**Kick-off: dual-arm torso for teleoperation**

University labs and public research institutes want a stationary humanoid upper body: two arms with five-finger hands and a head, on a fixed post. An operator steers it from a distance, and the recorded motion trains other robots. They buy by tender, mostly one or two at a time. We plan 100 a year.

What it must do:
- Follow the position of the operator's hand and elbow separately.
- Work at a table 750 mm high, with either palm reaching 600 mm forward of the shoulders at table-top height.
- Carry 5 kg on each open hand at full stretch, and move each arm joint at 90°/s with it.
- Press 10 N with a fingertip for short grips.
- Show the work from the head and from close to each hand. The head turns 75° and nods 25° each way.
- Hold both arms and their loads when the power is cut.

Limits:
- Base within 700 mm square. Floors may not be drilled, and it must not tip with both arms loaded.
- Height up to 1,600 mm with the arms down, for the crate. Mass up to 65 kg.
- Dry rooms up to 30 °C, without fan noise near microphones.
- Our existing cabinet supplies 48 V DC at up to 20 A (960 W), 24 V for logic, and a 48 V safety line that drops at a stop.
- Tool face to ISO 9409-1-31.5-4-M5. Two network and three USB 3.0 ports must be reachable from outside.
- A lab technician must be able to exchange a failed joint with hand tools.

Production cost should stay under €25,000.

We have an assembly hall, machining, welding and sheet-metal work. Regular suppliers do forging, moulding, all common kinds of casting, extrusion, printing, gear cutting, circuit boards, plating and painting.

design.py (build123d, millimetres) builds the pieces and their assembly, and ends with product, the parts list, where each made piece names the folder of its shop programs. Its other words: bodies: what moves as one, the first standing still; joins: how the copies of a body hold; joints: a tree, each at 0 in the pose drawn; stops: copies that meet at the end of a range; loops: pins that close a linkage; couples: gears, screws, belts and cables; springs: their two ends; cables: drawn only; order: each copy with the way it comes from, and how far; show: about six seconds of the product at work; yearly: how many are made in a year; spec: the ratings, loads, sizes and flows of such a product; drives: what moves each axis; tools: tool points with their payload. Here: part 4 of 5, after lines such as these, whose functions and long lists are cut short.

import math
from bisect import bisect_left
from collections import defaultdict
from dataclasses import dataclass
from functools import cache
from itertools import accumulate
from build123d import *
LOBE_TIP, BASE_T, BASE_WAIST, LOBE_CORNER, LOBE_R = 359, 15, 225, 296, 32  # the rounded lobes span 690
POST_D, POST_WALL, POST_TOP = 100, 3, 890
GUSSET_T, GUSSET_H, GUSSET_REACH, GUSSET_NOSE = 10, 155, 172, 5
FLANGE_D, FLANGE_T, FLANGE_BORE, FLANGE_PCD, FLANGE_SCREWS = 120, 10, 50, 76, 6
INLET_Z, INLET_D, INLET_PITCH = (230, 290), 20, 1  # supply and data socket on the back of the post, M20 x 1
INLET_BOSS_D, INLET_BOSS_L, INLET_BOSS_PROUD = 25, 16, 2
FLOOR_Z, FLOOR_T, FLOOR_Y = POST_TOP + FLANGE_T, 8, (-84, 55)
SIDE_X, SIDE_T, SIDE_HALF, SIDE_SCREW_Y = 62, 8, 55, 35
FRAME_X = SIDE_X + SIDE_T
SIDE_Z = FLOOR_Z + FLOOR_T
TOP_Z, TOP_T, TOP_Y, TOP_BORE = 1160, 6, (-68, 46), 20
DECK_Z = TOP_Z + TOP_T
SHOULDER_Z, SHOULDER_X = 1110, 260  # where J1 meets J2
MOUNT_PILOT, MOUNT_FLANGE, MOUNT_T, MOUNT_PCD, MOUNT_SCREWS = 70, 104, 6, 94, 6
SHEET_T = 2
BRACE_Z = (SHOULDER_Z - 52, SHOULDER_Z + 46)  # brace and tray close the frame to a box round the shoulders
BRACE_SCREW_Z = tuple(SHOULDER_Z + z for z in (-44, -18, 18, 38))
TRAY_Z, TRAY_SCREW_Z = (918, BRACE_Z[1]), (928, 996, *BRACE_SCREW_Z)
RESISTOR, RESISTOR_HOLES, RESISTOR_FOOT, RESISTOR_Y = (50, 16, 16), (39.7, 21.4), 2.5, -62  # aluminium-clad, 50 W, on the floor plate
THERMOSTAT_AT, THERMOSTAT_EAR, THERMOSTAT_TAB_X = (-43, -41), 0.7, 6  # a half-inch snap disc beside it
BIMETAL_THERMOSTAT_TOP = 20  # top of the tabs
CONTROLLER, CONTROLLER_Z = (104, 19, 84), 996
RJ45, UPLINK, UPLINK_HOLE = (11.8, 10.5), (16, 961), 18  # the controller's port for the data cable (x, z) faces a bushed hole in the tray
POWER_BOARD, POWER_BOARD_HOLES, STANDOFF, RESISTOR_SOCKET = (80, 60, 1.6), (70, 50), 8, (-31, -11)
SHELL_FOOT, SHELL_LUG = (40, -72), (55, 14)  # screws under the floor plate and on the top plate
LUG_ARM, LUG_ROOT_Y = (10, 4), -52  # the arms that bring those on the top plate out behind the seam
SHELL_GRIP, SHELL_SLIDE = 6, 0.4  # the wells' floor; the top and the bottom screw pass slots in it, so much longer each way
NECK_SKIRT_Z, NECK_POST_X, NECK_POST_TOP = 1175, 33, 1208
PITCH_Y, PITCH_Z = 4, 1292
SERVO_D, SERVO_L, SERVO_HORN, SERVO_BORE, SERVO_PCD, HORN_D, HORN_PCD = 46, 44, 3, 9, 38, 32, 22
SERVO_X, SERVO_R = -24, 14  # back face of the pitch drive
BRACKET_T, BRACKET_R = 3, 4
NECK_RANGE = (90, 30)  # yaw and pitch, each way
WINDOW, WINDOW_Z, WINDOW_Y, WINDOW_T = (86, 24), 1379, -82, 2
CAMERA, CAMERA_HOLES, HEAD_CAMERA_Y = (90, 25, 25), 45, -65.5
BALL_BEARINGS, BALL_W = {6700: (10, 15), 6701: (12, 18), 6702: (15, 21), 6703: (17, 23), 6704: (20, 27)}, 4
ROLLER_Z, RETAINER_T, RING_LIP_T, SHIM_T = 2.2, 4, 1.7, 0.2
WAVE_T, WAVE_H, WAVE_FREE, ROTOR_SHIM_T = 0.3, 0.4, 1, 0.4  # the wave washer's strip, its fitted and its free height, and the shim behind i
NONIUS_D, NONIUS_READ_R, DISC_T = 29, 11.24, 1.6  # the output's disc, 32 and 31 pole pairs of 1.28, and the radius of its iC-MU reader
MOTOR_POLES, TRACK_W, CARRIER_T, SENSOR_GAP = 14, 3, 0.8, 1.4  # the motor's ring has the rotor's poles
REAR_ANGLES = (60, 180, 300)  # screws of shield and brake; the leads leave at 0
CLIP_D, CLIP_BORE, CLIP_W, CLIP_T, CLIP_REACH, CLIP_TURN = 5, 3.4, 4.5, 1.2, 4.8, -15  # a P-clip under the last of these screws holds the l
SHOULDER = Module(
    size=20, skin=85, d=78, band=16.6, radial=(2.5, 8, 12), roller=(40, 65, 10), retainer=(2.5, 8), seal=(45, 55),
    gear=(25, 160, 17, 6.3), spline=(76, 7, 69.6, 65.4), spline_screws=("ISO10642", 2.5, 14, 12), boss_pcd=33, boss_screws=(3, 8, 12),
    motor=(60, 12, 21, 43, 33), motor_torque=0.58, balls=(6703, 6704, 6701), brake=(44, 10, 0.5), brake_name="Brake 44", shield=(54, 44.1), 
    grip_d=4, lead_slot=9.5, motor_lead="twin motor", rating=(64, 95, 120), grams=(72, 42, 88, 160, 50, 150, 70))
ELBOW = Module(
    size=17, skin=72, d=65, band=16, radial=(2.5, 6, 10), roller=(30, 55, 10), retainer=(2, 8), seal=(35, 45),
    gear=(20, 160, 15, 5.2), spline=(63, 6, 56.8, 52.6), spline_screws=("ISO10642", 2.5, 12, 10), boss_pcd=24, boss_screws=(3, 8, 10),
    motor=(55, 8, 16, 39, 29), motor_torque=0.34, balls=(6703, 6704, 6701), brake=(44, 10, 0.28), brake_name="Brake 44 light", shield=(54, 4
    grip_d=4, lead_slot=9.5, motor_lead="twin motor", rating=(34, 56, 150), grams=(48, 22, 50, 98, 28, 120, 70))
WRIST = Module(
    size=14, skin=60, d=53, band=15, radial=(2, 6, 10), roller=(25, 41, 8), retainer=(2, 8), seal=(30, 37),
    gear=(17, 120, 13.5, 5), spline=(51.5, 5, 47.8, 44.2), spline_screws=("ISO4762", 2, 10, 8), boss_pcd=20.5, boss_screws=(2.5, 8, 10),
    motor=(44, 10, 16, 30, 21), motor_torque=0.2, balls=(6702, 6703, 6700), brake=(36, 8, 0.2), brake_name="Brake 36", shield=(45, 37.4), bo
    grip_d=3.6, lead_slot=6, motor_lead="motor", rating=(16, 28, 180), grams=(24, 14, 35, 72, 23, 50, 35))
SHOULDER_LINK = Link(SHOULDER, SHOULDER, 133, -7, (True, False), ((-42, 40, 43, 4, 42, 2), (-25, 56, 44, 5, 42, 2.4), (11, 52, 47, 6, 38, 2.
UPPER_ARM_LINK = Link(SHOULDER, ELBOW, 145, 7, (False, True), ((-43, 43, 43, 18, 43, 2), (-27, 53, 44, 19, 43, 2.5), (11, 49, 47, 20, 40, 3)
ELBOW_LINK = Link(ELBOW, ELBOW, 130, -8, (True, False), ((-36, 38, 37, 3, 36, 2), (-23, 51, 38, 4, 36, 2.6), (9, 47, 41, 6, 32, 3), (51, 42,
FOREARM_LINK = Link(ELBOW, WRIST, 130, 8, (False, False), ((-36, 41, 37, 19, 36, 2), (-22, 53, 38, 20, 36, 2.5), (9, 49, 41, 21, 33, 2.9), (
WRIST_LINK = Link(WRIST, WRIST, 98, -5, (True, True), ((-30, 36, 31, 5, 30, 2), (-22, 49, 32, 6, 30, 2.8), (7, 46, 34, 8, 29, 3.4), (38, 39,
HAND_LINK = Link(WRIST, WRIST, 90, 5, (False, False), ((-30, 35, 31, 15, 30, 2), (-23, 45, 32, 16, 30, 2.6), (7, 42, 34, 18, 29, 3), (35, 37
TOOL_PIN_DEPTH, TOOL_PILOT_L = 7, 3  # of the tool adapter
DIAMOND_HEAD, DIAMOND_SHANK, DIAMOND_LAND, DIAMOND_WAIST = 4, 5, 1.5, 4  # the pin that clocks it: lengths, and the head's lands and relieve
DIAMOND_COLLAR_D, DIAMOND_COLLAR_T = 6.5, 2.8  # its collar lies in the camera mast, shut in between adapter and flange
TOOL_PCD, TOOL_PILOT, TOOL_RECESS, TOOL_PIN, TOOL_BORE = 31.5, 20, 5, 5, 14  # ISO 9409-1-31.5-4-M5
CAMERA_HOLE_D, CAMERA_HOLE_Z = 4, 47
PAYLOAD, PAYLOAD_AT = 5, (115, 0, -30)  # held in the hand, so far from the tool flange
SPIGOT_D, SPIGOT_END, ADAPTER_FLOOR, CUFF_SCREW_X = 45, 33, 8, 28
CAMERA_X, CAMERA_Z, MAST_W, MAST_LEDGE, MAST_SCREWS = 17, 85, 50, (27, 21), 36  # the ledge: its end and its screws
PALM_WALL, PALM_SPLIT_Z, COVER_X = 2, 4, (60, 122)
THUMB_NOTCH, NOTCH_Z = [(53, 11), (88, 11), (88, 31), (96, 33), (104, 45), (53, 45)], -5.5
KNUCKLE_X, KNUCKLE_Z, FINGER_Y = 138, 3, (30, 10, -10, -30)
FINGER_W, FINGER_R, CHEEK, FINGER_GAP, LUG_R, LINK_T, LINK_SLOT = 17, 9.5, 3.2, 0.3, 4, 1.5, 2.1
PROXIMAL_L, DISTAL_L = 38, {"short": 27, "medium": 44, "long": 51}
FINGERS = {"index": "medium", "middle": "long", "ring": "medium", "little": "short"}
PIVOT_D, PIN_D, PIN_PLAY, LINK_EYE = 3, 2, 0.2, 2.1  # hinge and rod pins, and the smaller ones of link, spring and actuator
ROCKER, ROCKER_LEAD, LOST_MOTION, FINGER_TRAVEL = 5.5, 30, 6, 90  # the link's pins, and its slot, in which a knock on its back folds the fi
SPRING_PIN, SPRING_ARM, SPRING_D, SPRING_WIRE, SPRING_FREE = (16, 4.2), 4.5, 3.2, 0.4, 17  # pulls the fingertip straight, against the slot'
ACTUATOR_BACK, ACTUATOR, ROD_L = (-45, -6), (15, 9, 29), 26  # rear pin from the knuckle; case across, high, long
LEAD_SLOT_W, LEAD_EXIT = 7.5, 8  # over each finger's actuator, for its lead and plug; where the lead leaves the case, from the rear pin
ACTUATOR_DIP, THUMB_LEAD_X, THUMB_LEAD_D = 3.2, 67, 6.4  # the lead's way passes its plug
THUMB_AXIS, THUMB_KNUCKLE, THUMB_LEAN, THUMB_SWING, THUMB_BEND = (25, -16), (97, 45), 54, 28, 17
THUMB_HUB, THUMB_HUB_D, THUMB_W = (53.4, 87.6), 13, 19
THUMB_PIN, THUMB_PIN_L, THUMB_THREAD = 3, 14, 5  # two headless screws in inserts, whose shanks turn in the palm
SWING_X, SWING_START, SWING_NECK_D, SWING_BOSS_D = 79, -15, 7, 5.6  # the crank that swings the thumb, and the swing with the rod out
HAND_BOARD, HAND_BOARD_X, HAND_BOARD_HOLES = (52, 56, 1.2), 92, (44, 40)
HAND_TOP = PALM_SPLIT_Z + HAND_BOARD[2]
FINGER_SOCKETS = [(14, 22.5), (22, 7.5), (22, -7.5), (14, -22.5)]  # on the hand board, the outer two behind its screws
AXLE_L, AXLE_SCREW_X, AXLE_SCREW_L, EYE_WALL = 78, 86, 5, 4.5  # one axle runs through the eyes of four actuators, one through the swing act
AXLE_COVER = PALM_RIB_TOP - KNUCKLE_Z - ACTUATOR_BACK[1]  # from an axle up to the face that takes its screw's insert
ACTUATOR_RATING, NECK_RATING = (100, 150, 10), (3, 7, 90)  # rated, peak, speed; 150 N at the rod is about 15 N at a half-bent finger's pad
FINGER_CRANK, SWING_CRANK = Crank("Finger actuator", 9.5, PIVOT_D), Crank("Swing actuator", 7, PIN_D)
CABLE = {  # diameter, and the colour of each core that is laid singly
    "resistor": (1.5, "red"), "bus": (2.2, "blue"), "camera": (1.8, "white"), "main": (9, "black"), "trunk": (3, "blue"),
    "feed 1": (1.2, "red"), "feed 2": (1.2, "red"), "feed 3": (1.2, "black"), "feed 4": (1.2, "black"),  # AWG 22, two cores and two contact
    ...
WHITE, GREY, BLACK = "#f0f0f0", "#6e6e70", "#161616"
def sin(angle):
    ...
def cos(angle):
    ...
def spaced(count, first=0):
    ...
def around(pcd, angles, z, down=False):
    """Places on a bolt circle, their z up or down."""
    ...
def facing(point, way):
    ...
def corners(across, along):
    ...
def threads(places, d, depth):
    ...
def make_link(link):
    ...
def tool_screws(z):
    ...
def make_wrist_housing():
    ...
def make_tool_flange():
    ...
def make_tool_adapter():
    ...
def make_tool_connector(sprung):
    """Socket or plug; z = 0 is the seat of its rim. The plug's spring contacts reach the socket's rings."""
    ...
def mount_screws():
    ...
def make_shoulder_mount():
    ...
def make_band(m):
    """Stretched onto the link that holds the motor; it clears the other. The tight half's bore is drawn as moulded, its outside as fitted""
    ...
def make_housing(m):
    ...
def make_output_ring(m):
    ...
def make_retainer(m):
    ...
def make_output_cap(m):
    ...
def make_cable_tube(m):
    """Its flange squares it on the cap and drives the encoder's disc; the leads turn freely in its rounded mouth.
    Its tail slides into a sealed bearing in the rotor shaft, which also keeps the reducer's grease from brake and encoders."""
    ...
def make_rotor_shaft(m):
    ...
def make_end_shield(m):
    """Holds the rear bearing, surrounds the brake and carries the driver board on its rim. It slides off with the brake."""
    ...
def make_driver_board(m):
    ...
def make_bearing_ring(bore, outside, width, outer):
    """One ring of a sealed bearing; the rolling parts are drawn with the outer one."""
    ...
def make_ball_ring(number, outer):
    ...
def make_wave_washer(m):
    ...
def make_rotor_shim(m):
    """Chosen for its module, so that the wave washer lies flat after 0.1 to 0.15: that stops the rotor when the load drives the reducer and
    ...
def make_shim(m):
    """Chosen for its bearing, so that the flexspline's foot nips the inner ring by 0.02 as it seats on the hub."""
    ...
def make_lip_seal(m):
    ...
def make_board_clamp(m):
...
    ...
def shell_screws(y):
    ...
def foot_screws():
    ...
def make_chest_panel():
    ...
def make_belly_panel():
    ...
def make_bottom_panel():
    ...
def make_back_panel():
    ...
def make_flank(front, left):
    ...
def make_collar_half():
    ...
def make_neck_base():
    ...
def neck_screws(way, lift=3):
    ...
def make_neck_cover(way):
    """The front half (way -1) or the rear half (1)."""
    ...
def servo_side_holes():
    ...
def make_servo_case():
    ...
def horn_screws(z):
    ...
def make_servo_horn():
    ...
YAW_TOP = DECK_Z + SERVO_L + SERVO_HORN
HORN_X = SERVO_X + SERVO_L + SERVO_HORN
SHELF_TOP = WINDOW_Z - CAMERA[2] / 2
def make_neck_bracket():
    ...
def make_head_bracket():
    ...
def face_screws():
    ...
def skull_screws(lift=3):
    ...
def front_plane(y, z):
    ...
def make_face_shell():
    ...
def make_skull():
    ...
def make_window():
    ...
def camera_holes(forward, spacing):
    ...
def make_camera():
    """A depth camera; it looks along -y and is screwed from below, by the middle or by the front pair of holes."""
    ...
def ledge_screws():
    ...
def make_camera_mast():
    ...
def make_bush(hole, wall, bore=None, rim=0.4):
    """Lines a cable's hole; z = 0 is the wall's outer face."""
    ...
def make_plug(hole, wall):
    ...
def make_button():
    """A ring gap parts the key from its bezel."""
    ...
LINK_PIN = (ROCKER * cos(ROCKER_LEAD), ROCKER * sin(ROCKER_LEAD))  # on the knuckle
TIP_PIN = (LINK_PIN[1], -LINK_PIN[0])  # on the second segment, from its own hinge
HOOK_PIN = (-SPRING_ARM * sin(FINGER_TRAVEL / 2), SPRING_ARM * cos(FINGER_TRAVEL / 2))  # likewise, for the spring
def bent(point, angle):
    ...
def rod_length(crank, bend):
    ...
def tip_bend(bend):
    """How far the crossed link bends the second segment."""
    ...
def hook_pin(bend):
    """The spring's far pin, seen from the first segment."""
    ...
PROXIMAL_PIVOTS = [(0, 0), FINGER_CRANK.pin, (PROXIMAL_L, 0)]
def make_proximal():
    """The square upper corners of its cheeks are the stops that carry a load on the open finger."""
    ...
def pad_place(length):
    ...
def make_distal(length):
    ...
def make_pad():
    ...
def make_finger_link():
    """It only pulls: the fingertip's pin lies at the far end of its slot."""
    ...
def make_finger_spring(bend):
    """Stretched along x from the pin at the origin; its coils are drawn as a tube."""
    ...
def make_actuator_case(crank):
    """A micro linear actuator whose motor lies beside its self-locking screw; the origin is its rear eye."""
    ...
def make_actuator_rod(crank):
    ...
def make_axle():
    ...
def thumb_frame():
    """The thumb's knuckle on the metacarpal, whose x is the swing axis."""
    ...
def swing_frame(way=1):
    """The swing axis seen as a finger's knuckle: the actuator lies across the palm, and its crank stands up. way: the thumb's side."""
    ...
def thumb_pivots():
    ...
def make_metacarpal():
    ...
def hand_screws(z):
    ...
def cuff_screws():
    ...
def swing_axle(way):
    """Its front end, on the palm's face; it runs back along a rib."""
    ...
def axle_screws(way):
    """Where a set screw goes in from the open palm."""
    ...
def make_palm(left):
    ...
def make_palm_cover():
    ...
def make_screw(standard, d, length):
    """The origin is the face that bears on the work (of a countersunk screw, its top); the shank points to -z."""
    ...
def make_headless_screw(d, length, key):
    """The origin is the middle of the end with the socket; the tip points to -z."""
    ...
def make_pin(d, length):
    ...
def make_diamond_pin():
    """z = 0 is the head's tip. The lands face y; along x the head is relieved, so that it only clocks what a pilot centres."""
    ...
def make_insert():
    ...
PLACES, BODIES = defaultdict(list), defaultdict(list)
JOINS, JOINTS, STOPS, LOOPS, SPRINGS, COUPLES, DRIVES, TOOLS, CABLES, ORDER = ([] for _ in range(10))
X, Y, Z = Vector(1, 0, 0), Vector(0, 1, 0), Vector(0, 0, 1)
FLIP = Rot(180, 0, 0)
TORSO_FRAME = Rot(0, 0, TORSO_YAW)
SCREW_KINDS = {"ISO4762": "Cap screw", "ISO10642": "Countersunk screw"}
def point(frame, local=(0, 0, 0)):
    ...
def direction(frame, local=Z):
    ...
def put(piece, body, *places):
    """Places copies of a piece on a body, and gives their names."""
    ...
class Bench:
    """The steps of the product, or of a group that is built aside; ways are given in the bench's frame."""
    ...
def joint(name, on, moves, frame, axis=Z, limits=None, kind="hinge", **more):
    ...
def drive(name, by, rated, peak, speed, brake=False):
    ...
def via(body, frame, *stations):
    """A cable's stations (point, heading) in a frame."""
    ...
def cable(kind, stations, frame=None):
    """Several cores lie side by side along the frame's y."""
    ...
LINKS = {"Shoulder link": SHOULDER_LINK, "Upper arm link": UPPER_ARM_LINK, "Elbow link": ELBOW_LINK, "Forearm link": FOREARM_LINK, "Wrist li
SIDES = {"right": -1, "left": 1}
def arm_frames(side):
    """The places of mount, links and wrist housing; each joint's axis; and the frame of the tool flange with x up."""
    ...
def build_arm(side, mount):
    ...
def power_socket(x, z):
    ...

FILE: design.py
def controller_plug(x):
    return Vector(x, SIDE_HALF + SHEET_T, CONTROLLER_Z + CONTROLLER[2] / 2 - 5)


def wire_torso():
    inlet, yaw_out = POST_D / 2 + INLET_BOSS_PROUD - INLET_BOSS_L, YAW_TOP + BRACKET_T + 4
    (supply_z, data_z), (x, z), bend = INLET_Z, UPLINK, 4 * CABLE["data"][0]
    cable("data", via("frame", Pos(), ((0, inlet, data_z), -Y)) + via("frame", TORSO_FRAME, ((x, 0, data_z + inlet), Z), ((x, 0, z - bend), Z), ((x, bend, z), Y), ((x, SIDE_HALF + SHEET_T + 12, z), Y)))
    cable("main", via("frame", Pos(), ((0, inlet, supply_z), -Y), ((0, 0, supply_z + inlet), Z))
          + via("frame", TORSO_FRAME, ((0, 0, power_socket(0, -20).Z - power_socket(0, -20).Y), Z), (power_socket(0, -20), Y)))
    cable("trunk", via("frame", TORSO_FRAME, (power_socket(-8, 22), -Y), ((0, 30, controller_plug(0).Z - 10), Z), (controller_plug(0), Y)))
    cable("trunk", via("frame", TORSO_FRAME, (power_socket(12, 22), -Y), ((8, 14, TOP_Z - 70), Z), ((6, 0, TOP_Z - 10), Z), ((6, 0, DECK_Z), Z)))
    terminal = lambda way: Vector(way * (RESISTOR[0] / 2 + 9), RESISTOR_Y, SIDE_Z + RESISTOR[2] / 2)
    tab = lambda way: Vector(THERMOSTAT_AT[0] - THERMOSTAT_TAB_X * way, THERMOSTAT_AT[1], SIDE_Z + BIMETAL_THERMOSTAT_TOP - 2)
    contact = lambda way: power_socket(RESISTOR_SOCKET[0] + 2 * way, RESISTOR_SOCKET[1])
    for start, way, end in ((contact(-1), -Y, tab(1)), (tab(-1), Z, terminal(-1)), (contact(1), -Y, terminal(1))):  # the thermostat lies in the resistor's live lead
        cable("resistor", via("frame", TORSO_FRAME, (start, way), (end, -Z)))
    up_the_neck = lambda y: via("frame", TORSO_FRAME, ((0, y, DECK_Z + 2), Z)) + via("neck", TORSO_FRAME, ((0, y, yaw_out), Z))
    cable("trunk", up_the_neck(1.2) + via("neck", TORSO_FRAME, ((0, PITCH_Y, PITCH_Z - SERVO_D / 2), Z)))
    cable("camera", via("frame", TORSO_FRAME, (controller_plug(-6), -Y), ((-4, 10, TOP_Z - 60), Z)) + up_the_neck(-1.5)
          + via("neck", TORSO_FRAME, ((14, 0, PITCH_Z - 44), (1, 0, 1)), ((HORN_X + 8, -14, PITCH_Z - 18), (0, -0.5, 1)), ((HORN_X + 4, -22, PITCH_Z + 10), Z))
          + via("head", TORSO_FRAME, ((HORN_X + 6, -14, SHELF_TOP - 16), (0, 0.3, 1)), ((HORN_X + 8, -10, SHELF_TOP + 2), Z), ((HORN_X + 8, -22, WINDOW_Z), -Y), ((HORN_X + 8, HEAD_CAMERA_Y + CAMERA[1] / 2, WINDOW_Z), -Y)))


# ---------------------------------------------------------------- Hand
def pin_place(x, z, length, way=1):
    """A cross pin in the middle of a finger; it comes from this side."""
    return facing((x, -way * length / 2, z), (0, way, 0))


def line_place(start, end):
    """At the start (x, z), with x toward the end and y across the finger."""
    return Pos(start[0], 0, start[1]) * Rot(0, -math.degrees(math.atan2(end[1] - start[1], end[0] - start[0])), 0)


def fit_actuator(bench, name, crank, bend, driven, *moves):
    """Without moves, it goes in along its own line, under the knuckle."""
    pin, length = bent(crank.pin, bend), rod_length(crank, bend)
    line = line_place(ACTUATOR_BACK, pin)
    along = Vector(direction(line, X))
    case, = put(crank.actuator + " case", name + " actuator", bench.frame * line)
    rod, = put(crank.actuator + " rod", name + " rod", bench.frame * line * Pos(length, 0, 0))
    bench.step([case, rod], *moves or (along * 6.4, -Z * (ACTUATOR_DIP - along.Z * ACTUATOR_BACK[0]), along * 55))
    joint(name + " actuator", bench.body, name + " actuator", bench.frame * line, Y, (-4, 4))
    joint(name, name + " actuator", name + " rod", bench.frame * line, -X, (length - rod_length(crank, 0), length - rod_length(crank, FINGER_TRAVEL)), "slide")
    LOOPS.append({"between": [name + " rod", driven], "at": point(bench.frame, (pin[0], 0, pin[1])), "axis": direction(bench.frame, Y)})
    drive(name, (case, rod), *ACTUATOR_RATING)

def fit_finger(bench, name, root, kind, bend, way):
    """The bench's frame is the knuckle on the copy root; the pins come from the side way."""
    first = Rot(0, bend, 0)
    second = first * Pos(PROXIMAL_L, 0, 0) * Rot(0, tip_bend(bend), 0)
    tip_pin = (second * Pos(TIP_PIN[0], 0, TIP_PIN[1])).position
    line = line_place(LINK_PIN, (tip_pin.X, tip_pin.Z))
    finger = Bench(bench.frame * second, name + " distal")
    base = Bench(bench.frame * first, name + " proximal", finger.steps)
    distal = finger.fit(f"Distal segment {kind}")
    finger.fit("Finger pad", -Z * 5, at=pad_place(DISTAL_L[kind]), joined=(distal, "glue"))
    spring = base.fit("Thumb spring" if bend else "Finger spring", -X * 12, at=line_place(SPRING_PIN, hook_pin(bend)))
    Bench(bench.frame * line, name + " link", finger.steps).fit("Finger link", -Z * 12, at=Pos(0, LINK_T / 2, 0) * Rot(90, 0, 0))
    for pin in (TIP_PIN, HOOK_PIN):
        finger.fit("Dowel 2x10", Y * 15, at=pin_place(*pin, 10), joined=(distal, "press"))
    proximal = base.fit("Proximal segment", Vector(direction(first.inverse() * line, X)) * -50)
    base.fit("Dowel 3x16", Y * 18, at=pin_place(PROXIMAL_L, 0, 16), joined=(proximal, "press"))
    base.fit("Dowel 2x16", Y * 18, at=pin_place(*SPRING_PIN, 16), joined=(proximal, "press"))
    bench.take(name, finger, X * 20)
    base.steps = bench.steps
    for pin in PROXIMAL_PIVOTS[:2]:
        base.fit("Dowel 3x16", Y * way * 80, at=pin_place(*pin, 16), joined=(proximal, "press"))
    bench.fit("Dowel 2x10", Y * way * 80, at=pin_place(*LINK_PIN, 10), joined=(root, "press"))

    free = FINGER_TRAVEL + 1  # the actuator's stroke ends first
    joint(name + " knuckle", bench.body, base.body, bench.frame, Y, (-bend, free - bend))
    joint(name + " middle", base.body, finger.body, finger.frame, Y, (-tip_bend(bend), tip_bend(free) - tip_bend(bend)))
    joint(name + " link", bench.body, name + " link", bench.frame * line, Y, (-bend, free - bend))
    for hinge, straight, pair in ((" knuckle", -bend, [proximal, root]), (" middle", -tip_bend(bend), [distal, proximal])):
        STOPS.append({"joint": name + hinge, "at": round(straight, 2), "between": pair})
    LOOPS.append({"between": [name + " link", finger.body], "at": point(bench.frame, tip_pin), "axis": direction(bench.frame, Y)})
    SPRINGS.append({"copy": spring, "from": [base.body, point(base.frame, (SPRING_PIN[0], 0, SPRING_PIN[1]))], "to": [finger.body, point(finger.frame, (HOOK_PIN[0], 0, HOOK_PIN[1]))]})


def build_hand(side, frame, body):
    way, hand = -SIDES[side], Bench(frame, body)  # way: the thumb's side
    palm = hand.fit(f"Palm {side}")
    JOINS.extend([insert, palm, "press"] for insert in hand.insert("Insert M3", axle_screws(way), 15))
    knuckles = {f"{side} {finger}": (Bench(frame * Pos(KNUCKLE_X, way * y, KNUCKLE_Z), body, hand.steps), kind) for y, (finger, kind) in zip(FINGER_Y, FINGERS.items())}
    for name, (bench, _) in knuckles.items():
        fit_actuator(bench, name, FINGER_CRANK, 0, name + " proximal")
    hand.fit("Actuator axle", Y * 85, at=Pos(KNUCKLE_X, 0, KNUCKLE_Z) * pin_place(*ACTUATOR_BACK, AXLE_L))
    for name, (bench, kind) in reversed(knuckles.items()):
        fit_finger(bench, name, palm, kind, 0, way)

    axis, name = Pos(0, way * THUMB_AXIS[0], THUMB_AXIS[1]), f"{side} thumb"
    swung = axis * Rot(way * THUMB_SWING, 0, 0)
    thumb = Bench(frame * swung, name + " metacarpal")
    bone = thumb.fit("Thumb metacarpal")
    JOINS.extend([insert, bone, "press"] for insert in thumb.insert("Insert M3", thumb_pivots(), 6))
    root = Bench(thumb.frame * thumb_frame(), thumb.body, thumb.steps)
    fit_actuator(root, name, FINGER_CRANK, THUMB_BEND, name + " proximal")
    root.fit("Dowel 2x16", Y * 18, at=pin_place(*ACTUATOR_BACK, 16), joined=(bone, "press"))
    fit_finger(root, name, bone, "short", THUMB_BEND, 1)
    swing, turn = Bench(frame * swing_frame(way), body, thumb.steps), THUMB_SWING - SWING_START
    fit_actuator(swing, name + " swing", SWING_CRANK, turn, thumb.body, -Z * 15)
    swing.fit("Dowel 2x16", Y * way * 20, at=pin_place(*bent(SWING_CRANK.pin, turn), 16), body=thumb.body, joined=(bone, "press"))
    hand.take(name + " with metacarpal", thumb, Y * way * 70)
    for pivot in thumb_pivots():
        hand.fit("Pivot screw", Vector(direction(pivot)) * 45, at=axis * pivot * Pos(0, 0, THUMB_PIN_L - THUMB_THREAD), body=thumb.body)
    hand.fit("Actuator axle", X * 85, at=swing_axle(way) * Pos(0, 0, -AXLE_L))
    hand.insert("Set screw M3x5", [place * Pos(0, 0, AXLE_SCREW_L + PIN_D / 2 - AXLE_COVER) for place in axle_screws(way)], 15)
    joint(name + " root", body, thumb.body, swing.frame, Y, (-turn, FINGER_TRAVEL + 1 - turn))

    edge, over, under = COVER_X[1] - 1.4, HAND_TOP + 1, PALM_SPLIT_Z - 1.8
    bend, case_top = (over - under) / 2, KNUCKLE_Z + ACTUATOR_BACK[1] + ACTUATOR[1] / 2
    for finger, y, (socket_x, socket_y) in zip(FINGERS, FINGER_Y, FINGER_SOCKETS):  # the actuators' leads turn round the board's front edge, and run back along their slots
        cable("servo", via(body, frame, ((HAND_BOARD_X + socket_x, way * socket_y, over), X), ((edge - bend, way * y, over), X), ((edge, way * y, over - bend), -Z), ((edge - bend, way * y, under), -X))
              + via(f"{side} {finger} actuator", frame, ((KNUCKLE_X + ACTUATOR_BACK[0] + LEAD_EXIT, way * y, case_top), (-1, 0, -0.3))), frame)
    rear = lambda y: via(body, frame, ((THUMB_LEAD_X + 4, way * y, HAND_TOP + 1), -X), ((THUMB_LEAD_X - 2.5, way * y, PALM_SPLIT_Z - 1), -Z))
    cable("servo", rear(26) + via(body, frame, ((THUMB_LEAD_X, way * 23, NOTCH_Z), -Z)) + via(thumb.body, thumb.frame, ((THUMB_LEAD_X, 0, THUMB_HUB_D / 2 - 1), -Z), ((THUMB_LEAD_X, 0, -8), -Z))
          + via(name + " actuator", root.frame, ((-36, 0, -1.6), (1, 0, -1))), frame)
    cable("servo", rear(-26) + via(body, frame, ((THUMB_LEAD_X - 2, -way * 16, -2), (0.2, way, 0)), ((THUMB_LEAD_X + 5, -way * 10, -2), X))
          + via(name + " swing actuator", frame, ((SWING_X - 2, -way * 10, THUMB_AXIS[1] - ACTUATOR_BACK[1] + ACTUATOR[1] / 2), (1, 0, -1))), frame)
    TOOLS.append({"on": palm, "at": point(frame, PAYLOAD_AT), "payload_kg": PAYLOAD})
    return hand


def build_tool_side(side, flange, frame, body):
    """Adapter, camera and hand. The hand goes on open, and is closed once the tool plug's leads are on its board."""
    adapter, mast, arm = Bench(flange, body), Bench(frame, body), Bench(frame, body, ORDER)
    mast.fit("Camera mast")
    mast.fit("Depth camera", Z * 5, at=Pos(CAMERA_X, 0, CAMERA_Z) * Rot(0, 0, 90))
    mast.screw("ISO10642", 3, 8, ledge_screws())
    arm.take(f"{side} wrist camera", mast, X * 10)
    plate = adapter.fit("Tool adapter")
    adapter.fit("Diamond pin 5", -Z * 8, at=Pos(TOOL_PCD / 2, 0, BRACKET_T - DIAMOND_COLLAR_T - DIAMOND_HEAD), joined=(plate, "press"))  # its relief faces the pilot
    adapter.fit("Tool plug", -Z * 8, at=Pos(0, 0, -TOOL_PILOT_L) * FLIP, joined=(plate, "press"))
    arm.take(f"{side} adapter", adapter, X * 40)
    Bench(flange, body, ORDER).screw("ISO4762", 5, 16, tool_screws(ADAPTER_FLOOR), depth=25)
    arm.take(f"{side} hand", build_hand(side, frame, body), X * 20)
    arm.screw("ISO10642", 3, 10, cuff_screws())
    arm.fit("Hand board", Z * 15, at=Pos(HAND_BOARD_X, 0, PALM_SPLIT_Z))
    arm.fit("Palm cover", Z * 15)
    arm.insert("Tapping screw 2.2x9.5", hand_screws(HAND_TOP + 2), 20)


# ---------------------------------------------------------------- Stand, torso and head
def build_stand():
    stand = Bench(Pos(), "frame", ORDER)
    base = stand.fit("Base plate")
    post = stand.fit("Post", Z * 10, joined=(base, "weld"))
    for angle in spaced(4, 45):
        gusset = stand.fit("Gusset", Vector(cos(angle), sin(angle), 1) * 10, at=Rot(0, 0, angle) * Plane((POST_D / 2, GUSSET_T / 2, BASE_T), X, -Y).location, joined=(post, "weld"))
        JOINS.append([gusset, base, "weld"])
    stand.fit("Top flange", Z * 10, at=TORSO_FRAME * Pos(0, 0, POST_TOP), joined=(post, "weld"))
    for piece, place in zip(("Supply socket", "Data socket"), inlet_places()):
        stand.fit("Socket boss", Y * 20, at=place, joined=(post, "weld"))
        stand.fit(piece, Y * 20, at=place)


TRAY_PLACE, BRACE_PLACE = (Plane((0, way * SIDE_HALF, 0), -X * way, Y * way).location for way in (1, -1))
POWER_BOARD_PLACE = BRACE_PLACE * Pos(0, CONTROLLER_Z, STANDOFF - 2 * SIDE_HALF)
PITCH_PLACE = Plane((SERVO_X, PITCH_Y, PITCH_Z), -Z, X).location


def servo_parts(fixed, moving):
    return [("Neck drive case", fixed), ("Neck drive output", moving)]


def build_frame():
    """Gives the shoulder mounts."""
    torso, frame, tray, deck = Bench(TORSO_FRAME, "frame", ORDER), *(Bench(TORSO_FRAME, "frame") for _ in range(3))
    floor = frame.fit("Floor plate", at=Pos(0, 0, FLOOR_Z))
    for x in (-FRAME_X, SIDE_X):
        frame.fit("Side plate", Z * 10, at=Plane((x, 0, 0), Y, X).location)
    frame.screw("ISO4762", 5, 16, [p * FLIP for p in on(SIDE_SCREWS, FLOOR_Z)])
    frame.fit("Braking resistor", Z * 10, at=Pos(0, 0, SIDE_Z))
    frame.screw("ISO4762", 3, 8, resistor_screws(SIDE_Z + RESISTOR_FOOT), depth=10)
    frame.unit([(f"Thermostat {part}", "frame") for part in ("body", "cap", "bracket", "tabs")], Z * 10, at=Pos(*THERMOSTAT_AT, SIDE_Z))
    frame.screw("ISO4762", 3, 6, thermostat_screws(SIDE_Z + THERMOSTAT_EAR), depth=10)
    torso.take("torso frame", frame, Z * 15)
    torso.screw("ISO4762", 8, 16, flange_screws(SIDE_Z))
    torso.fit("Strain relief", Z * 15, at=Pos(0, 0, SIDE_Z), joined=(floor, "press"))

    sheet = tray.fit("Board tray", at=TRAY_PLACE)
    tray.fit(f"Cable bush {UPLINK_HOLE}", -Y * 8, at=TRAY_PLACE * Pos(-UPLINK[0], UPLINK[1]) * FLIP, joined=(sheet, "press"))
    tray.fit("Bus controller", Y * 10, at=TRAY_PLACE * Pos(0, CONTROLLER_Z, SHEET_T))
    tray.insert("Standoff M3x8", [POWER_BOARD_PLACE * p for p in on(corners(*POWER_BOARD_HOLES), -STANDOFF)], 10)
    tray.fit("Distribution board", -Y * 10, at=POWER_BOARD_PLACE)
    tray.screw("ISO4762", 3, 6, [POWER_BOARD_PLACE * p for p in on(corners(*POWER_BOARD_HOLES), POWER_BOARD[2])])
    torso.take("tray", tray, Y * 30)
    torso.fit("Cross brace", -Y * 10, at=BRACE_PLACE)
    for place, heights in ((TRAY_PLACE, TRAY_SCREW_Z), (BRACE_PLACE, BRACE_SCREW_Z)):
        torso.screw("ISO4762", 4, 10, [place * p for z in heights for p in on(both(SIDE_X + SIDE_T / 2, z), SHEET_T)])

    top = deck.fit("Top plate", at=Pos(0, 0, TOP_Z))
    deck.fit(f"Cable bush {TOP_BORE}", -Z * 10, at=Pos(0, 0, TOP_Z) * FLIP, joined=(top, "press"))  # a cable bush snaps in by barbs that aren't drawn
    drive("neck yaw", deck.unit(servo_parts("frame", "neck"), Z * 10, at=Pos(0, 0, DECK_Z)), *NECK_RATING)
    deck.screw("ISO4762", 3, 10, servo_screws(TOP_Z, down=True))
    torso.take("deck", deck, Z * 15)
    torso.screw("ISO4762", 5, 16, on(SIDE_SCREWS, DECK_Z))

    mounts = {}
    for side in SIDES:
        shoulder = Bench(arm_frames(side)[0][0], "frame", ORDER)
        mounts[side] = shoulder.fit("Shoulder mount", -Z * 10)
        shoulder.screw("ISO4762", 5, MOUNT_T + SIDE_T, mount_screws())
    return mounts


def close_torso():
    torso = Bench(TORSO_FRAME, "frame", ORDER)
    for half, (first, *more), way in (("Front", ("Belly panel", "Chest panel", "Bottom panel"), -1), ("Rear", ("Back panel",), 1)):
        shell = Bench(TORSO_FRAME, "frame")
        panel = shell.fit(first)
        others = [shell.fit(piece, Z * 10, joined=(panel, "glue")) for piece in more]
        for side, s in SIDES.items():
            flank = shell.fit(f"{half} flank {side}", X * s * 10 if way < 0 else Vector(2 * s, -100, 0), joined=(panel, "glue"))
            JOINS.extend([flank, other, "glue"] for other in others)
            shell.fit("Collar half", -Y * way * 60, at=Plane((0, 0, SHOULDER_Z), -Z * way * s, X * s).location, joined=(flank, "glue"))
            if way < 0:  # the knurled inserts are melted in
                JOINS.extend([insert, flank, "press"] for insert in shell.insert("Insert M3", [p for p in shell_screws(0) if p.position.X * s > 0], 6))
        torso.take(f"{half.lower()} shell", shell, Y * way * 150)
        if way < 0:
            torso.screw("ISO4762", 3, 10, foot_screws(), depth=25)
            torso.screw("ISO4762", 3, 8, on(both(*SHELL_LUG), DECK_Z + LUG_ARM[1]))
    torso.screw("ISO4762", 3, 10, shell_screws(SHELL_GRIP))
    torso.fit("Neck base", Z * 60)
    torso.screw("ISO4762", 3, 8, on(both(NECK_POST_X, 0), DECK_Z + 4))


def build_head():
    neck, head, shelf, face = Bench(TORSO_FRAME, "neck", ORDER), Bench(TORSO_FRAME, "head", ORDER), Bench(TORSO_FRAME, "head"), Bench(TORSO_FRAME, "head")
    bracket = neck.fit("Neck bracket", Z * 40)
    neck.fit(f"Cable bush {SERVO_BORE + 1}", Z * 8, at=Pos(0, 0, YAW_TOP + BRACKET_T), joined=(bracket, "press"))
    neck.screw("ISO4762", 3, 8, horn_screws(YAW_TOP + BRACKET_T))
    drive("neck pitch", neck.unit(servo_parts("neck", "head"), X * 10, at=PITCH_PLACE), *NECK_RATING)
    neck.screw("ISO4762", 3, 8, [PITCH_PLACE * p for p in servo_screws(-BRACKET_T, down=True)])
    shelf.fit("Head bracket")
    shelf.fit("Depth camera", Z * 5, at=Pos(0, HEAD_CAMERA_Y, WINDOW_Z))
    shelf.screw("ISO4762", 3, 8, [p * FLIP for p in on(both(CAMERA_HOLES / 2, HEAD_CAMERA_Y), SHELF_TOP - BRACKET_T)])
    head.take("head bracket", shelf, X * 10)
    head.screw("ISO4762", 3, 8, [PITCH_PLACE * p for p in horn_screws(SERVO_L + SERVO_HORN + BRACKET_T)])
    for half, way in (("front", -1), ("rear", 1)):
        neck.fit(f"Neck cover {half}", Y * way * 50)
        neck.screw("ISO4762", 3, 8, neck_screws(way))
    shell = face.fit("Face shell")
    face.fit("Face window", -Y * 12, at=front_plane(WINDOW_Y + WINDOW_T, WINDOW_Z).location, joined=(shell, "glue"))
    head.take("face", face, -Y * 160)
    head.screw("ISO4762", 3, 8, face_screws(), depth=90)
    head.fit("Skull", Vector(0, 140, -21))
    head.screw("ISO4762", 3, 6, skull_screws())
    joint("neck yaw", "frame", "neck", TORSO_FRAME * Pos(0, 0, YAW_TOP), Z, (-NECK_RANGE[0], NECK_RANGE[0]))
    joint("neck pitch", "neck", "head", TORSO_FRAME * Pos(HORN_X, PITCH_Y, PITCH_Z), X, (-NECK_RANGE[1], NECK_RANGE[1]))


def build_robot():
    build_stand()
    for side, mount in build_frame().items():
        build_arm(side, mount)
    close_torso()
    build_head()
    wire_torso()


build_robot()


def copies(piece, shape):
    return [place * shape for place in PLACES[piece]]


if __name__ == "__main__":
    assembly = Compound(children=[
        *copies("Base plate", make_base_plate()),  # Base plate
        *copies("Post", make_post()),  # Post
        *copies("Gusset", make_gusset()),  # Gusset
        *copies("Top flange", make_top_flange()),  # Top flange
        *copies("Socket boss", make_socket_boss()),  # Socket boss
        *copies("Supply socket", make_inlet()),  # Supply socket
        *copies("Data socket", make_data_socket()),  # Data socket
        *copies("Floor plate", make_floor_plate()),  # Floor plate
        *copies("Side plate", make_side_plate()),  # Side plate
        *copies("Braking resistor", make_resistor()),  # Braking resistor
        *copies("Thermostat body", make_bimetal_thermostat_body()),  # Thermostat body
        *copies("Thermostat cap", make_bimetal_thermostat_cap()),  # Thermostat cap
        *copies("Thermostat bracket", make_bimetal_thermostat_bracket()),  # Thermostat bracket
        *copies("Thermostat tabs", make_bimetal_thermostat_tabs()),  # Thermostat tabs
        *copies("Strain relief", make_strain_relief()),  # Strain relief
        *copies("Board tray", make_cross_sheet(TRAY_Z, TRAY_SCREW_Z, carries=True)),  # Board tray
        *copies("Cable bush 18", make_bush(UPLINK_HOLE, SHEET_T, rim=1)),  # Cable bush 18
        *copies("Bus controller", make_controller()),  # Bus controller
        *copies("Distribution board", make_board(POWER_BOARD, POWER_BOARD_HOLES, 3.2)),  # Distribution board
        *copies("Cross brace", make_cross_sheet(BRACE_Z, BRACE_SCREW_Z)),  # Cross brace
        *copies("Top plate", make_top_plate()),  # Top plate
        *copies("Cable bush 20", make_bush(TOP_BORE, TOP_T - 0.2)),  # Cable bush 20
        *copies("Neck drive case", make_servo_case()),  # Neck drive case
        *copies("Neck drive output", make_servo_horn()),  # Neck drive output
        *copies("Shoulder mount", make_shoulder_mount()),  # Shoulder mount
        *copies("Housing 20", make_housing(SHOULDER)),  # Housing 20
        *copies("Rotor shim 6703", make_rotor_shim(SHOULDER)),  # Rotor shim 6703
        *copies("Wave washer 6703", make_wave_washer(SHOULDER)),  # Wave washer 6703
        *copies("Bearing 6703 outer ring", make_ball_ring(6703, outer=True)),  # Bearing 6703 outer ring
        *copies("Bearing 6703 inner ring", make_ball_ring(6703, outer=False)),  # Bearing 6703 inner ring
        *copies("Bearing 6704 outer ring", make_ball_ring(6704, outer=True)),  # Bearing 6704 outer ring
        *copies("Bearing 6704 inner ring", make_ball_ring(6704, outer=False)),  # Bearing 6704 inner ring
        *copies("Bearing 6701 outer ring", make_ball_ring(6701, outer=True)),  # Bearing 6701 outer ring
        *copies("Bearing 6701 inner ring", make_ball_ring(6701, outer=False)),  # Bearing 6701 inner ring
        *copies("Stator 20", make_stator(SHOULDER)),  # Stator 20
        *copies("Rotor shaft 20", make_rotor_shaft(SHOULDER)),  # Rotor shaft 20
        *copies("Rotor 20", make_rotor(SHOULDER)),  # Rotor 20
        *copies("End shield 20", make_end_shield(SHOULDER)),  # End shield 20
        *copies("Brake 44 body", make_brake_body(SHOULDER)),  # Brake 44 body
        *copies("Brake 44 disc", make_brake_disc(SHOULDER)),  # Brake 44 disc
        *copies("Brake 44 hub", make_brake_hub(SHOULDER)),  # Brake 44 hub
        *copies("Output ring 20", make_output_ring(SHOULDER)),  # Output ring 20
        *copies("Roller bearing 20 outer ring", make_bearing_ring(*SHOULDER.roller, outer=True)),  # Roller bearing 20 outer ring
        *copies("Roller bearing 20 inner ring", make_bearing_ring(*SHOULDER.roller, outer=False)),  # Roller bearing 20 inner ring
        *copies("Bearing retainer 20", make_retainer(SHOULDER)),  # Bearing retainer 20
        *copies("Lip seal 20", make_lip_seal(SHOULDER)),  # Lip seal 20
        *copies("Shim 20", make_shim(SHOULDER)),  # Shim 20
        *copies("Flexspline 20", make_flexspline(SHOULDER)),  # Flexspline 20
        *copies("Wave generator 20", make_wave_generator(SHOULDER)),  # Wave generator 20
        *copies("Circular spline 20", make_circular_spline(SHOULDER)),  # Circular spline 20
        *copies("Output cap 20", make_output_cap(SHOULDER)),  # Output cap 20
        *copies("Cable tube 20", make_cable_tube(SHOULDER)),  # Cable tube 20
        *copies("Motor encoder ring 17", make_motor_magnet(SHOULDER)),  # Motor encoder ring 17
        *copies("Output encoder ring 12", make_output_magnet(SHOULDER)),  # Output encoder ring 12
        *copies("Driver board 56", make_driver_board(SHOULDER)),  # Driver board 56
        *copies("Board clamp 10.5", make_board_clamp(SHOULDER)),  # Board clamp 10.5
        *copies("Lead clip", make_clip()),  # Lead clip
        *copies("Shoulder link", make_link(SHOULDER_LINK)),  # Shoulder link
        *copies("Joint band 85", make_band(SHOULDER)),  # Joint band 85
        *copies("Upper arm link", make_link(UPPER_ARM_LINK)),  # Upper arm link
        *copies("Housing 17", make_housing(ELBOW)),  # Housing 17
        *copies("Stator 17", make_stator(ELBOW)),  # Stator 17
        *copies("Rotor shaft 17", make_rotor_shaft(ELBOW)),  # Rotor shaft 17
        *copies("Rotor 17", make_rotor(ELBOW)),  # Rotor 17
        *copies("End shield 17", make_end_shield(ELBOW)),  # End shield 17
        *copies("Brake 44 light body", make_brake_body(ELBOW)),  # Brake 44 light body
        *copies("Brake 44 light disc", make_brake_disc(ELBOW)),  # Brake 44 light disc
        *copies("Output ring 17", make_output_ring(ELBOW)),  # Output ring 17
        *copies("Roller bearing 17 outer ring", make_bearing_ring(*ELBOW.roller, outer=True)),  # Roller bearing 17 outer ring
        *copies("Roller bearing 17 inner ring", make_bearing_ring(*ELBOW.roller, outer=False)),  # Roller bearing 17 inner ring
        *copies("Bearing retainer 17", make_retainer(ELBOW)),  # Bearing retainer 17
        *copies("Lip seal 17", make_lip_seal(ELBOW)),  # Lip seal 17
        *copies("Shim 17", make_shim(ELBOW)),  # Shim 17
        *copies("Flexspline 17", make_flexspline(ELBOW)),  # Flexspline 17
        *copies("Wave generator 17", make_wave_generator(ELBOW)),  # Wave generator 17
        *copies("Circular spline 17", make_circular_spline(ELBOW)),  # Circular spline 17
        *copies("Output cap 17", make_output_cap(ELBOW)),  # Output cap 17
        *copies("Cable tube 17", make_cable_tube(ELBOW)),  # Cable tube 17
        *copies("Elbow link", make_link(ELBOW_LINK)),  # Elbow link
        *copies("Joint band 72", make_band(ELBOW)),  # Joint band 72
        *copies("Forearm link", make_link(FOREARM_LINK)),  # Forearm link
        *copies("Housing 14", make_housing(WRIST)),  # Housing 14
        *copies("Rotor shim 6702", make_rotor_shim(WRIST)),  # Rotor shim 6702
        *copies("Wave washer 6702", make_wave_washer(WRIST)),  # Wave washer 6702
        *copies("Bearing 6702 outer ring", make_ball_ring(6702, outer=True)),  # Bearing 6702 outer ring

        *copies("Bearing 6702 inner ring", make_ball_ring(6702, outer=False)),  # Bearing 6702 inner ring
        *copies("Bearing 6700 outer ring", make_ball_ring(6700, outer=True)),  # Bearing 6700 outer ring
        *copies("Bearing 6700 inner ring", make_ball_ring(6700, outer=False)),  # Bearing 6700 inner ring
        *copies("Stator 14", make_stator(WRIST)),  # Stator 14
        *copies("Rotor shaft 14", make_rotor_shaft(WRIST)),  # Rotor shaft 14
        *copies("Rotor 14", make_rotor(WRIST)),  # Rotor 14
        *copies("End shield 14", make_end_shield(WRIST)),  # End shield 14
        *copies("Brake 36 body", make_brake_body(WRIST)),  # Brake 36 body
        *copies("Brake 36 disc", make_brake_disc(WRIST)),  # Brake 36 disc
        *copies("Brake 36 hub", make_brake_hub(WRIST)),  # Brake 36 hub
        *copies("Output ring 14", make_output_ring(WRIST)),  # Output ring 14
        *copies("Roller bearing 14 outer ring", make_bearing_ring(*WRIST.roller, outer=True)),  # Roller bearing 14 outer ring
        *copies("Roller bearing 14 inner ring", make_bearing_ring(*WRIST.roller, outer=False)),  # Roller bearing 14 inner ring
        *copies("Bearing retainer 14", make_retainer(WRIST)),  # Bearing retainer 14
        *copies("Lip seal 14", make_lip_seal(WRIST)),  # Lip seal 14
        *copies("Shim 14", make_shim(WRIST)),  # Shim 14
        *copies("Flexspline 14", make_flexspline(WRIST)),  # Flexspline 14
        *copies("Wave generator 14", make_wave_generator(WRIST)),  # Wave generator 14
        *copies("Circular spline 14", make_circular_spline(WRIST)),  # Circular spline 14
        *copies("Output cap 14", make_output_cap(WRIST)),  # Output cap 14
        *copies("Cable tube 14", make_cable_tube(WRIST)),  # Cable tube 14
        *copies("Motor encoder ring 15", make_motor_magnet(WRIST)),  # Motor encoder ring 15
        *copies("Output encoder ring 10", make_output_magnet(WRIST)),  # Output encoder ring 10
        *copies("Driver board 46", make_driver_board(WRIST)),  # Driver board 46
        *copies("Board clamp 9", make_board_clamp(WRIST)),  # Board clamp 9
        *copies("Wrist link", make_link(WRIST_LINK)),  # Wrist link
        *copies("Joint band 60", make_band(WRIST)),  # Joint band 60
        *copies("Hand link", make_link(HAND_LINK)),  # Hand link
        *copies("Wrist housing", make_wrist_housing()),  # Wrist housing
        *copies("Teach button", make_button()),  # Teach button
        *copies("Grommet", make_bush(CAMERA_HOLE_D, 3.5, 2.2, 0.8)),  # Grommet
        *copies("Blanking plug", make_plug(CAMERA_HOLE_D, 3.5)),  # Blanking plug
        *copies("Tool flange", make_tool_flange()),  # Tool flange
        *copies("Tool socket", make_tool_connector(sprung=False)),  # Tool socket
        *copies("Camera mast", make_camera_mast()),  # Camera mast
        *copies("Depth camera", make_camera()),  # Depth camera
        *copies("Tool adapter", make_tool_adapter()),  # Tool adapter
        *copies("Tool plug", make_tool_connector(sprung=True)),  # Tool plug
        *copies("Palm right", make_palm(left=False)),  # Palm right
        *copies("Finger actuator case", make_actuator_case(FINGER_CRANK)),  # Finger actuator case
        *copies("Finger actuator rod", make_actuator_rod(FINGER_CRANK)),  # Finger actuator rod
        *copies("Swing actuator case", make_actuator_case(SWING_CRANK)),  # Swing actuator case
        *copies("Swing actuator rod", make_actuator_rod(SWING_CRANK)),  # Swing actuator rod
        *copies("Actuator axle", make_axle()),  # Actuator axle
        *copies("Distal segment short", make_distal(DISTAL_L["short"])),  # Distal segment short
        *copies("Finger pad", make_pad()),  # Finger pad
        *copies("Finger link", make_finger_link()),  # Finger link
        *copies("Finger spring", make_finger_spring(0)),  # Finger spring
        *copies("Thumb spring", make_finger_spring(THUMB_BEND)),  # Thumb spring
        *copies("Proximal segment", make_proximal()),  # Proximal segment
        *copies("Distal segment medium", make_distal(DISTAL_L["medium"])),  # Distal segment medium
        *copies("Distal segment long", make_distal(DISTAL_L["long"])),  # Distal segment long
        *copies("Thumb metacarpal", make_metacarpal()),  # Thumb metacarpal
        *copies("Hand board", make_board(HAND_BOARD, HAND_BOARD_HOLES, 2.4)),  # Hand board
        *copies("Palm cover", make_palm_cover()),  # Palm cover
        *copies("Palm left", make_palm(left=True)),  # Palm left
        *copies("Belly panel", make_belly_panel()),  # Belly panel
        *copies("Chest panel", make_chest_panel()),  # Chest panel
        *copies("Bottom panel", make_bottom_panel()),  # Bottom panel
        *copies("Front flank right", make_flank(front=True, left=False)),  # Front flank right
        *copies("Collar half", make_collar_half()),  # Collar half
        *copies("Front flank left", make_flank(front=True, left=True)),  # Front flank left
        *copies("Back panel", make_back_panel()),  # Back panel
        *copies("Rear flank right", make_flank(front=False, left=False)),  # Rear flank right
        *copies("Rear flank left", make_flank(front=False, left=True)),  # Rear flank left
        *copies("Neck base", make_neck_base()),  # Neck base
        *copies("Neck bracket", make_neck_bracket()),  # Neck bracket
        *copies("Cable bush 10", make_bush(SERVO_BORE + 1, BRACKET_T - 0.2)),  # Cable bush 10
        *copies("Head bracket", make_head_bracket()),  # Head bracket
        *copies("Neck cover front", make_neck_cover(-1)),  # Neck cover front
        *copies("Neck cover rear", make_neck_cover(1)),  # Neck cover rear
        *copies("Face shell", make_face_shell()),  # Face shell
        *copies("Face window", make_window()),  # Face window
        *copies("Skull", make_skull()),  # Skull
        *copies("Cap screw M2x5", make_screw("ISO4762", 2, 5)),  # Cap screw M2x5
        *copies("Cap screw M2x6", make_screw("ISO4762", 2, 6)),  # Cap screw M2x6
        *copies("Cap screw M2x10", make_screw("ISO4762", 2, 10)),  # Cap screw M2x10
        *copies("Cap screw M2.5x8", make_screw("ISO4762", 2.5, 8)),  # Cap screw M2.5x8
        *copies("Cap screw M3x6", make_screw("ISO4762", 3, 6)),  # Cap screw M3x6
        *copies("Cap screw M3x8", make_screw("ISO4762", 3, 8)),  # Cap screw M3x8
        *copies("Cap screw M3x10", make_screw("ISO4762", 3, 10)),  # Cap screw M3x10
        *copies("Cap screw M4x10", make_screw("ISO4762", 4, 10)),  # Cap screw M4x10
        *copies("Cap screw M5x14", make_screw("ISO4762", 5, 14)),  # Cap screw M5x14
        *copies("Cap screw M5x16", make_screw("ISO4762", 5, 16)),  # Cap screw M5x16
        *copies("Cap screw M8x16", make_screw("ISO4762", 8, 16)),  # Cap screw M8x16
        *copies("Countersunk screw M2x4", make_screw("ISO10642", 2, 4)),  # Countersunk screw M2x4
        *copies("Countersunk screw M2x5", make_screw("ISO10642", 2, 5)),  # Countersunk screw M2x5
        *copies("Countersunk screw M2x6", make_screw("ISO10642", 2, 6)),  # Countersunk screw M2x6
        *copies("Countersunk screw M2x8", make_screw("ISO10642", 2, 8)),  # Countersunk screw M2x8
        *copies("Countersunk screw M2.5x6", make_screw("ISO10642", 2.5, 6)),  # Countersunk screw M2.5x6
        *copies("Countersunk screw M2.5x8", make_screw("ISO10642", 2.5, 8)),  # Countersunk screw M2.5x8
        *copies("Countersunk screw M2.5x12", make_screw("ISO10642", 2.5, 12)),  # Countersunk screw M2.5x12
        *copies("Countersunk screw M2.5x14", make_screw("ISO10642", 2.5, 14)),  # Countersunk screw M2.5x14
        *copies("Countersunk screw M3x8", make_screw("ISO10642", 3, 8)),  # Countersunk screw M3x8
        *copies("Countersunk screw M3x10", make_screw("ISO10642", 3, 10)),  # Countersunk screw M3x10
        *copies("Set screw M3x5", make_headless_screw(3, AXLE_SCREW_L, 1.5)),  # Set screw M3x5
        *copies("Pivot screw", make_headless_screw(THUMB_PIN, THUMB_PIN_L, 1.5)),  # Pivot screw
        *copies("Dowel 2x6", make_pin(2, 6)),  # Dowel 2x6
        *copies("Dowel 2x10", make_pin(2, 10)),  # Dowel 2x10
        *copies("Dowel 2x16", make_pin(2, 16)),  # Dowel 2x16
        *copies("Dowel 3x16", make_pin(3, 16)),  # Dowel 3x16
        *copies("Diamond pin 5", make_diamond_pin()),  # Diamond pin 5
        *copies("Insert M3", make_insert()),  # Insert M3
        *copies("Standoff M3x8", make_standoff()),  # Standoff M3x8
        *copies("Tapping screw 2.2x9.5", make_screw("TAPPING", 2.2, 9.5)),  # Tapping screw 2.2x9.5
    ])


# ================================================================ The product
def made(piece, material, finish, **more):
    return {piece: {"folder": piece.lower().replace(" ", "_"), "material": material, "finish": finish, **more}}


def bought(piece, name, material, finish, grams, **more):
    return {piece: {"bought": name, "material": material, "finish": finish, "grams": round(grams, 1), **more}}


def module_pieces(m):
    size, (spline, flexspline, generator, stator, rotor, roller, brake_grams) = m.size, m.grams
    reducer = f"strain wave reducer, short cup component set {m.gear[0]} with slim circular spline {m.spline[0]}, hollow wave generator, {m.ratio} to 1"
    motor = f"frameless torque motor {m.motor[0]} x {m.motor[1]}, bore {m.motor[4]}, {MOTOR_POLES} poles, {m.motor_torque} N m, 48 V"
    roller_name = "crossed roller bearing {} x {} x {}, one-piece rings, sealed, preloaded".format(*m.roller)
    brake = "flat spring-applied brake for robot joints, {2} N m, 48 V 2 W, disc floating on a square hub, {0} x {1}".format(*m.brake)
    pieces = {}
    for piece in ("Housing", "Output ring", "Bearing retainer", "Output cap", "End shield"):
        pieces |= made(f"{piece} {size}", "aluminium 7075-T6", "aluminium")
    return (pieces | made(f"Rotor shaft {size}", "alloy steel 42CrMo4", "steel") | made(f"Cable tube {size}", "stainless steel 304", "stainless steel")
            | made(f"Driver board {m.board_d}", "FR4", "green") | made(f"Joint band {m.skin}", "silicone", GREY + " rubber")
            | bought(f"Circular spline {size}", reducer, "ductile iron", "blackened steel", spline)
            | bought(f"Flexspline {size}", reducer, "alloy steel", "steel", flexspline)
            | bought(f"Wave generator {size}", reducer, "bearing steel", "steel", generator)
            | bought(f"Stator {size}", motor, "laminated silicon steel and copper", "copper", stator)
            | bought(f"Rotor {size}", motor, "steel ring with neodymium magnets", "nickel", rotor)
            | bought(f"Roller bearing {size} outer ring", roller_name, "bearing steel", "ground steel", 0.58 * roller)
            | bought(f"Roller bearing {size} inner ring", roller_name, "bearing steel", "ground steel", 0.42 * roller)
            | bought(f"Lip seal {size}", "sealing ring G {} x {} x {}, NBR on a steel case".format(*m.seal, RETAINER_T), "rubber NBR", "black rubber", 0.1 * m.seal[1])
            | bought(f"Shim {size}", f"shim ring {m.roller[0]} x {m.land_d}, from a set of 0.2 to 0.32", "spring steel", "steel", 0.012 * m.roller[0])
            | bought(f"Board clamp {m.cable_bore:g}", f"slit cable grommet for a hole of {m.cable_bore:g}, bore {m.grip_d}", "rubber EPDM", "black rubber", 0.2)
            | bought(f"Wave washer {m.balls[0]}", f"wave spring washer for bearing {m.balls[0]}, three waves, strip {WAVE_T}, free height {WAVE_FREE}", "spring steel", "blackened steel", 0.2)
            | bought(f"Rotor shim {m.balls[0]}", f"shim ring for the outer ring of bearing {m.balls[0]}, from a set of 0.2 to 0.8 in steps of 0.05", "spring steel", "steel", 0.2)
            | bought(m.brake_name + " body", brake, "steel and copper", "zinc steel", 0.84 * brake_grams, threads=threads(around(m.brake_pcd, REAR_ANGLES, 0), 2, 4))
            | bought(m.brake_name + " disc", brake, "steel with friction lining", "blackened steel", 0.06 * brake_grams)
            | bought(f"Brake {m.brake[0]} hub", f"square hub for the brake {m.brake[0]}, bore {m.rear[0]}", "steel", "blackened steel", 0.1 * brake_grams)
            | bought(f"Motor encoder ring {m.shaft_d}", f"magnet ring, {MOTOR_POLES} poles on its face, on a steel cup {m.track_d + TRACK_W:.0f} across", "steel and bonded ferrite", "blackened steel", 0.25 * m.track_d)
            | bought(f"Output encoder ring {m.tube[0]}", f"nonius magnet disc {NONIUS_D} for an iC-MU, 32 and 31 pole pairs, on a steel hub, bore {m.tube[0]}", "steel and bonded ferrite", "blackened steel", 5))


def all_pieces():
    servo = "hollow shaft servo actuator 46, 48 V, 3 N m, CAN, with planetary gearbox and absolute encoder"
    spring = f"extension spring with eyes, wire {SPRING_WIRE}, {SPRING_D} across, free length {SPRING_FREE}, 0.4 N/mm"
    inlet_thread = [{"male": True, "d": INLET_D, "pitch": INLET_PITCH, "from": [0, 0, 0], "to": [0, 0, -INLET_BOSS_L]}]
    pieces = {}
    for m in (SHOULDER, ELBOW, WRIST):
        pieces |= module_pieces(m)
    for names, material, finish in (
        (("Base plate", "Post", "Gusset", "Top flange", "Socket boss"), "mild steel S235", BLACK + " paint"),
        (("Floor plate", "Side plate", "Top plate", "Shoulder mount", "Tool flange"), "aluminium 6061-T6", "aluminium"),
        (("Board tray", "Cross brace"), "aluminium 5052-H32", "aluminium"),
        (("Neck bracket", "Head bracket"), "structural steel S355", "zinc steel"),
        (LINKS, "aluminium A356", WHITE + " paint"),
        (("Wrist housing", "Tool adapter"), "aluminium 6061-T6", WHITE + " paint"),
        (("Camera mast",), "aluminium 5052-H32", WHITE + " paint"),
        (("Chest panel", "Belly panel", "Bottom panel", "Back panel", "Face shell"), "PA12", WHITE + " paint"),
        (("Front flank right", "Front flank left", "Rear flank right", "Rear flank left", "Neck base", "Neck cover front", "Neck cover rear", "Skull"), "PA12", GREY + " paint"),
        (("Collar half", "Palm right", "Palm left", "Palm cover", "Thumb metacarpal", "Proximal segment", *(f"Distal segment {kind}" for kind in DISTAL_L)), "PA12", BLACK + " plastic"),
        (("Finger link", "Actuator axle"), "stainless steel 304", "stainless steel"),
        (("Finger pad",), "rubber NBR", "black rubber"),
        (("Face window",), "acrylic", "black plastic"),
        (("Distribution board", "Hand board"), "FR4", "green"),
    ):
        for name in names:
            pieces |= made(name, material, finish)
    for standard, kind in SCREW_KINDS.items():  # class 12.9, countersunk ones 10.9; all go in with thread locker
        pieces |= {name: {"bought": f"{standard} {name.split()[-1]}"} for name in PLACES if name.startswith(kind)}
    pieces |= {name: {"bought": f"ISO2338 {name.split()[-1]}"} for name in PLACES if name.startswith("Dowel")}
    for number, (bore, outside) in BALL_BEARINGS.items():
        for ring_name, share in (("outer", 0.11), ("inner", 0.07)):
            pieces |= bought(f"Bearing {number} {ring_name} ring", f"thin section ball bearing {number}-2RS, {bore} x {outside} x {BALL_W}", "bearing steel", "ground steel", share * outside)
    for crank in (FINGER_CRANK, SWING_CRANK):
        actuator = f"micro linear servo actuator, {crank.stroke:.1f} stroke, 100 N, 10 mm/s, 12 V, self-locking screw beside an 8 mm brushless motor"
        pieces |= bought(crank.actuator + " case", actuator, "aluminium case", "black paint", 19) | bought(crank.actuator + " rod", actuator, "stainless steel", "blackened steel", 3)
    for part, *data in (("body", "phenolic", "black plastic", 2.4), ("cap", "aluminium", "aluminium", 0.8), ("bracket", "zinc steel", "zinc steel", 1.5), ("tabs", "tinned brass", "tin", 1.4)):
        pieces |= bought(f"Thermostat {part}", "bimetal disc thermostat, 70 C, opens when hot, 10 A", *data)
    for hole in (SERVO_BORE + 1, UPLINK_HOLE, TOP_BORE):
        pieces |= bought(f"Cable bush {hole}", f"snap bush for a hole of {hole}, nylon", "PA6", "black plastic", 0.015 * hole)
    return (pieces | {"Tapping screw 2.2x9.5": {"bought": "TAPPING 2.2x9.5", "finish": "blackened steel"}, "Insert M3": {"bought": "INSERT M3x4"}, "Set screw M3x5": {"bought": "ISO4026 M3x5"}}
            | bought("Standoff M3x8", "brass spacer M3, 8 long, with stud", "brass", "brass", 1.8,
                     threads=threads([Pos(0, 0, STANDOFF)], 3, 6) + [{**threads([Pos()], 3, 6)[0], "male": True}])
            | bought("Supply socket", "circular panel socket M20 x 1, 4 power contacts 30 A, earth and 8 signal contacts", "nickel-plated brass", "blackened steel", 38, threads=inlet_thread)
            | bought("Data socket", "screened RJ45 panel socket M20 x 1, Cat 6A, with a patch lead", "nickel-plated brass", "blackened steel", 30, threads=inlet_thread)
            | bought("Lead clip", f"P-clip for a bundle of {CLIP_BORE} to 4, nylon, for an M2 screw", "PA6", "black plastic", 0.1)
            | bought("Grommet", f"slit grommet for a hole of {CAMERA_HOLE_D}, rubber", "rubber EPDM", WHITE + " rubber", 0.1)
            | bought("Blanking plug", f"flush plug for a hole of {CAMERA_HOLE_D}, rubber", "rubber EPDM", WHITE + " rubber", 0.1)
            | bought("Strain relief", f"split strain relief grommet for a hole of {FLANGE_BORE} and cables of {CABLE['main'][0]} and {CABLE['data'][0]}", "rubber EPDM", "black rubber", 18)
            | bought("Bus controller", "bus controller 24 V 12 W with three CAN channels, three GMSL2 camera inputs, a 2.5 Gb/s uplink, two more RJ45 ports and a USB 3.0 hub", "aluminium case", "black paint", 190,
                     threads=threads([p * FLIP for p in on(corners(*POWER_BOARD_HOLES), 0)], 3, 5.5))
            | bought("Neck drive case", servo, "aluminium case", "black paint", 165, threads=threads(servo_screws(0, down=True) + servo_side_holes(), 3, 6))
            | bought("Neck drive output", servo, "aluminium", "aluminium", 15, threads=threads(horn_screws(SERVO_L + SERVO_HORN), 3, 6))
            | bought("Depth camera", "stereo depth camera 90 x 25 x 25, GMSL2 and 12 V 3 W over one coaxial cable, MMCX socket", "aluminium case", BLACK + " paint", 75,
                     threads=threads(camera_holes(0, CAMERA_HOLES) + camera_holes(MAST_LEDGE[1] - CAMERA_X, MAST_SCREWS), 3, 6))
            | bought("Braking resistor", "aluminium-clad wirewound resistor 10 ohm 50 W", "aluminium case", "aluminium", 32)
            | bought("Tool socket", f"press-in contact socket {TOOL_BORE}, 4 concentric rings, 48 V 3 A, with plugged leads", "PA6", "black plastic", 2)
            | bought("Tool plug", f"press-in contact plug {TOOL_BORE}, 4 spring pins, 48 V 3 A, with plugged leads", "PA6", "black plastic", 2)
            | bought("Diamond pin 5", f"diamond locating pin with collar {DIAMOND_COLLAR_D}, hardened, relieved head {TOOL_PIN} g6 x {DIAMOND_HEAD}, press shank {TOOL_PIN} r6 x {DIAMOND_SHANK}", "tool steel", "ground steel", 1.9)
            | bought("Teach button", "flush push button 10, momentary, 24 V, press-in, with a two-way socket", "PA6", "black plastic", 1.5)
            | bought("Pivot screw", f"headless screw with shank, M{THUMB_PIN} x {THUMB_PIN_L}, thread {THUMB_THREAD} long", "steel", "blackened steel", 0.8,
                     threads=[{**threads([Pos(0, 0, THUMB_THREAD - THUMB_PIN_L)], THUMB_PIN, THUMB_THREAD)[0], "male": True}])
            | bought("Finger spring", spring, "stainless spring steel", "blackened steel", 0.3) | bought("Thumb spring", spring, "stainless spring steel", "blackened steel", 0.3))


def arm_move(*angles):
    """The right arm's joints from J1 outward, mirrored on the left."""
    return {f"{side} J{k + 1}": -s * angle for side, s in SIDES.items() for k, angle in enumerate(angles)}


def grip(share):
    strokes = {finger: 0.51 * FINGER_CRANK.stroke for finger in FINGERS} | {"thumb": 0.1 * FINGER_CRANK.stroke, "thumb swing": 0.1 * SWING_CRANK.stroke}
    return {f"{side} {name}": round(stroke * share, 2) for side in SIDES for name, stroke in strokes.items()}


product = {
    "name": "Dual-arm torso on a fixed post",
    "yearly": 100,
    "pieces": all_pieces(),
    "bodies": dict(BODIES),
    "joins": JOINS,
    "joints": JOINTS,
    "stops": STOPS,
    "loops": LOOPS,
    "springs": SPRINGS,
    "couples": COUPLES,
    "drives": DRIVES,
    "tools": TOOLS,
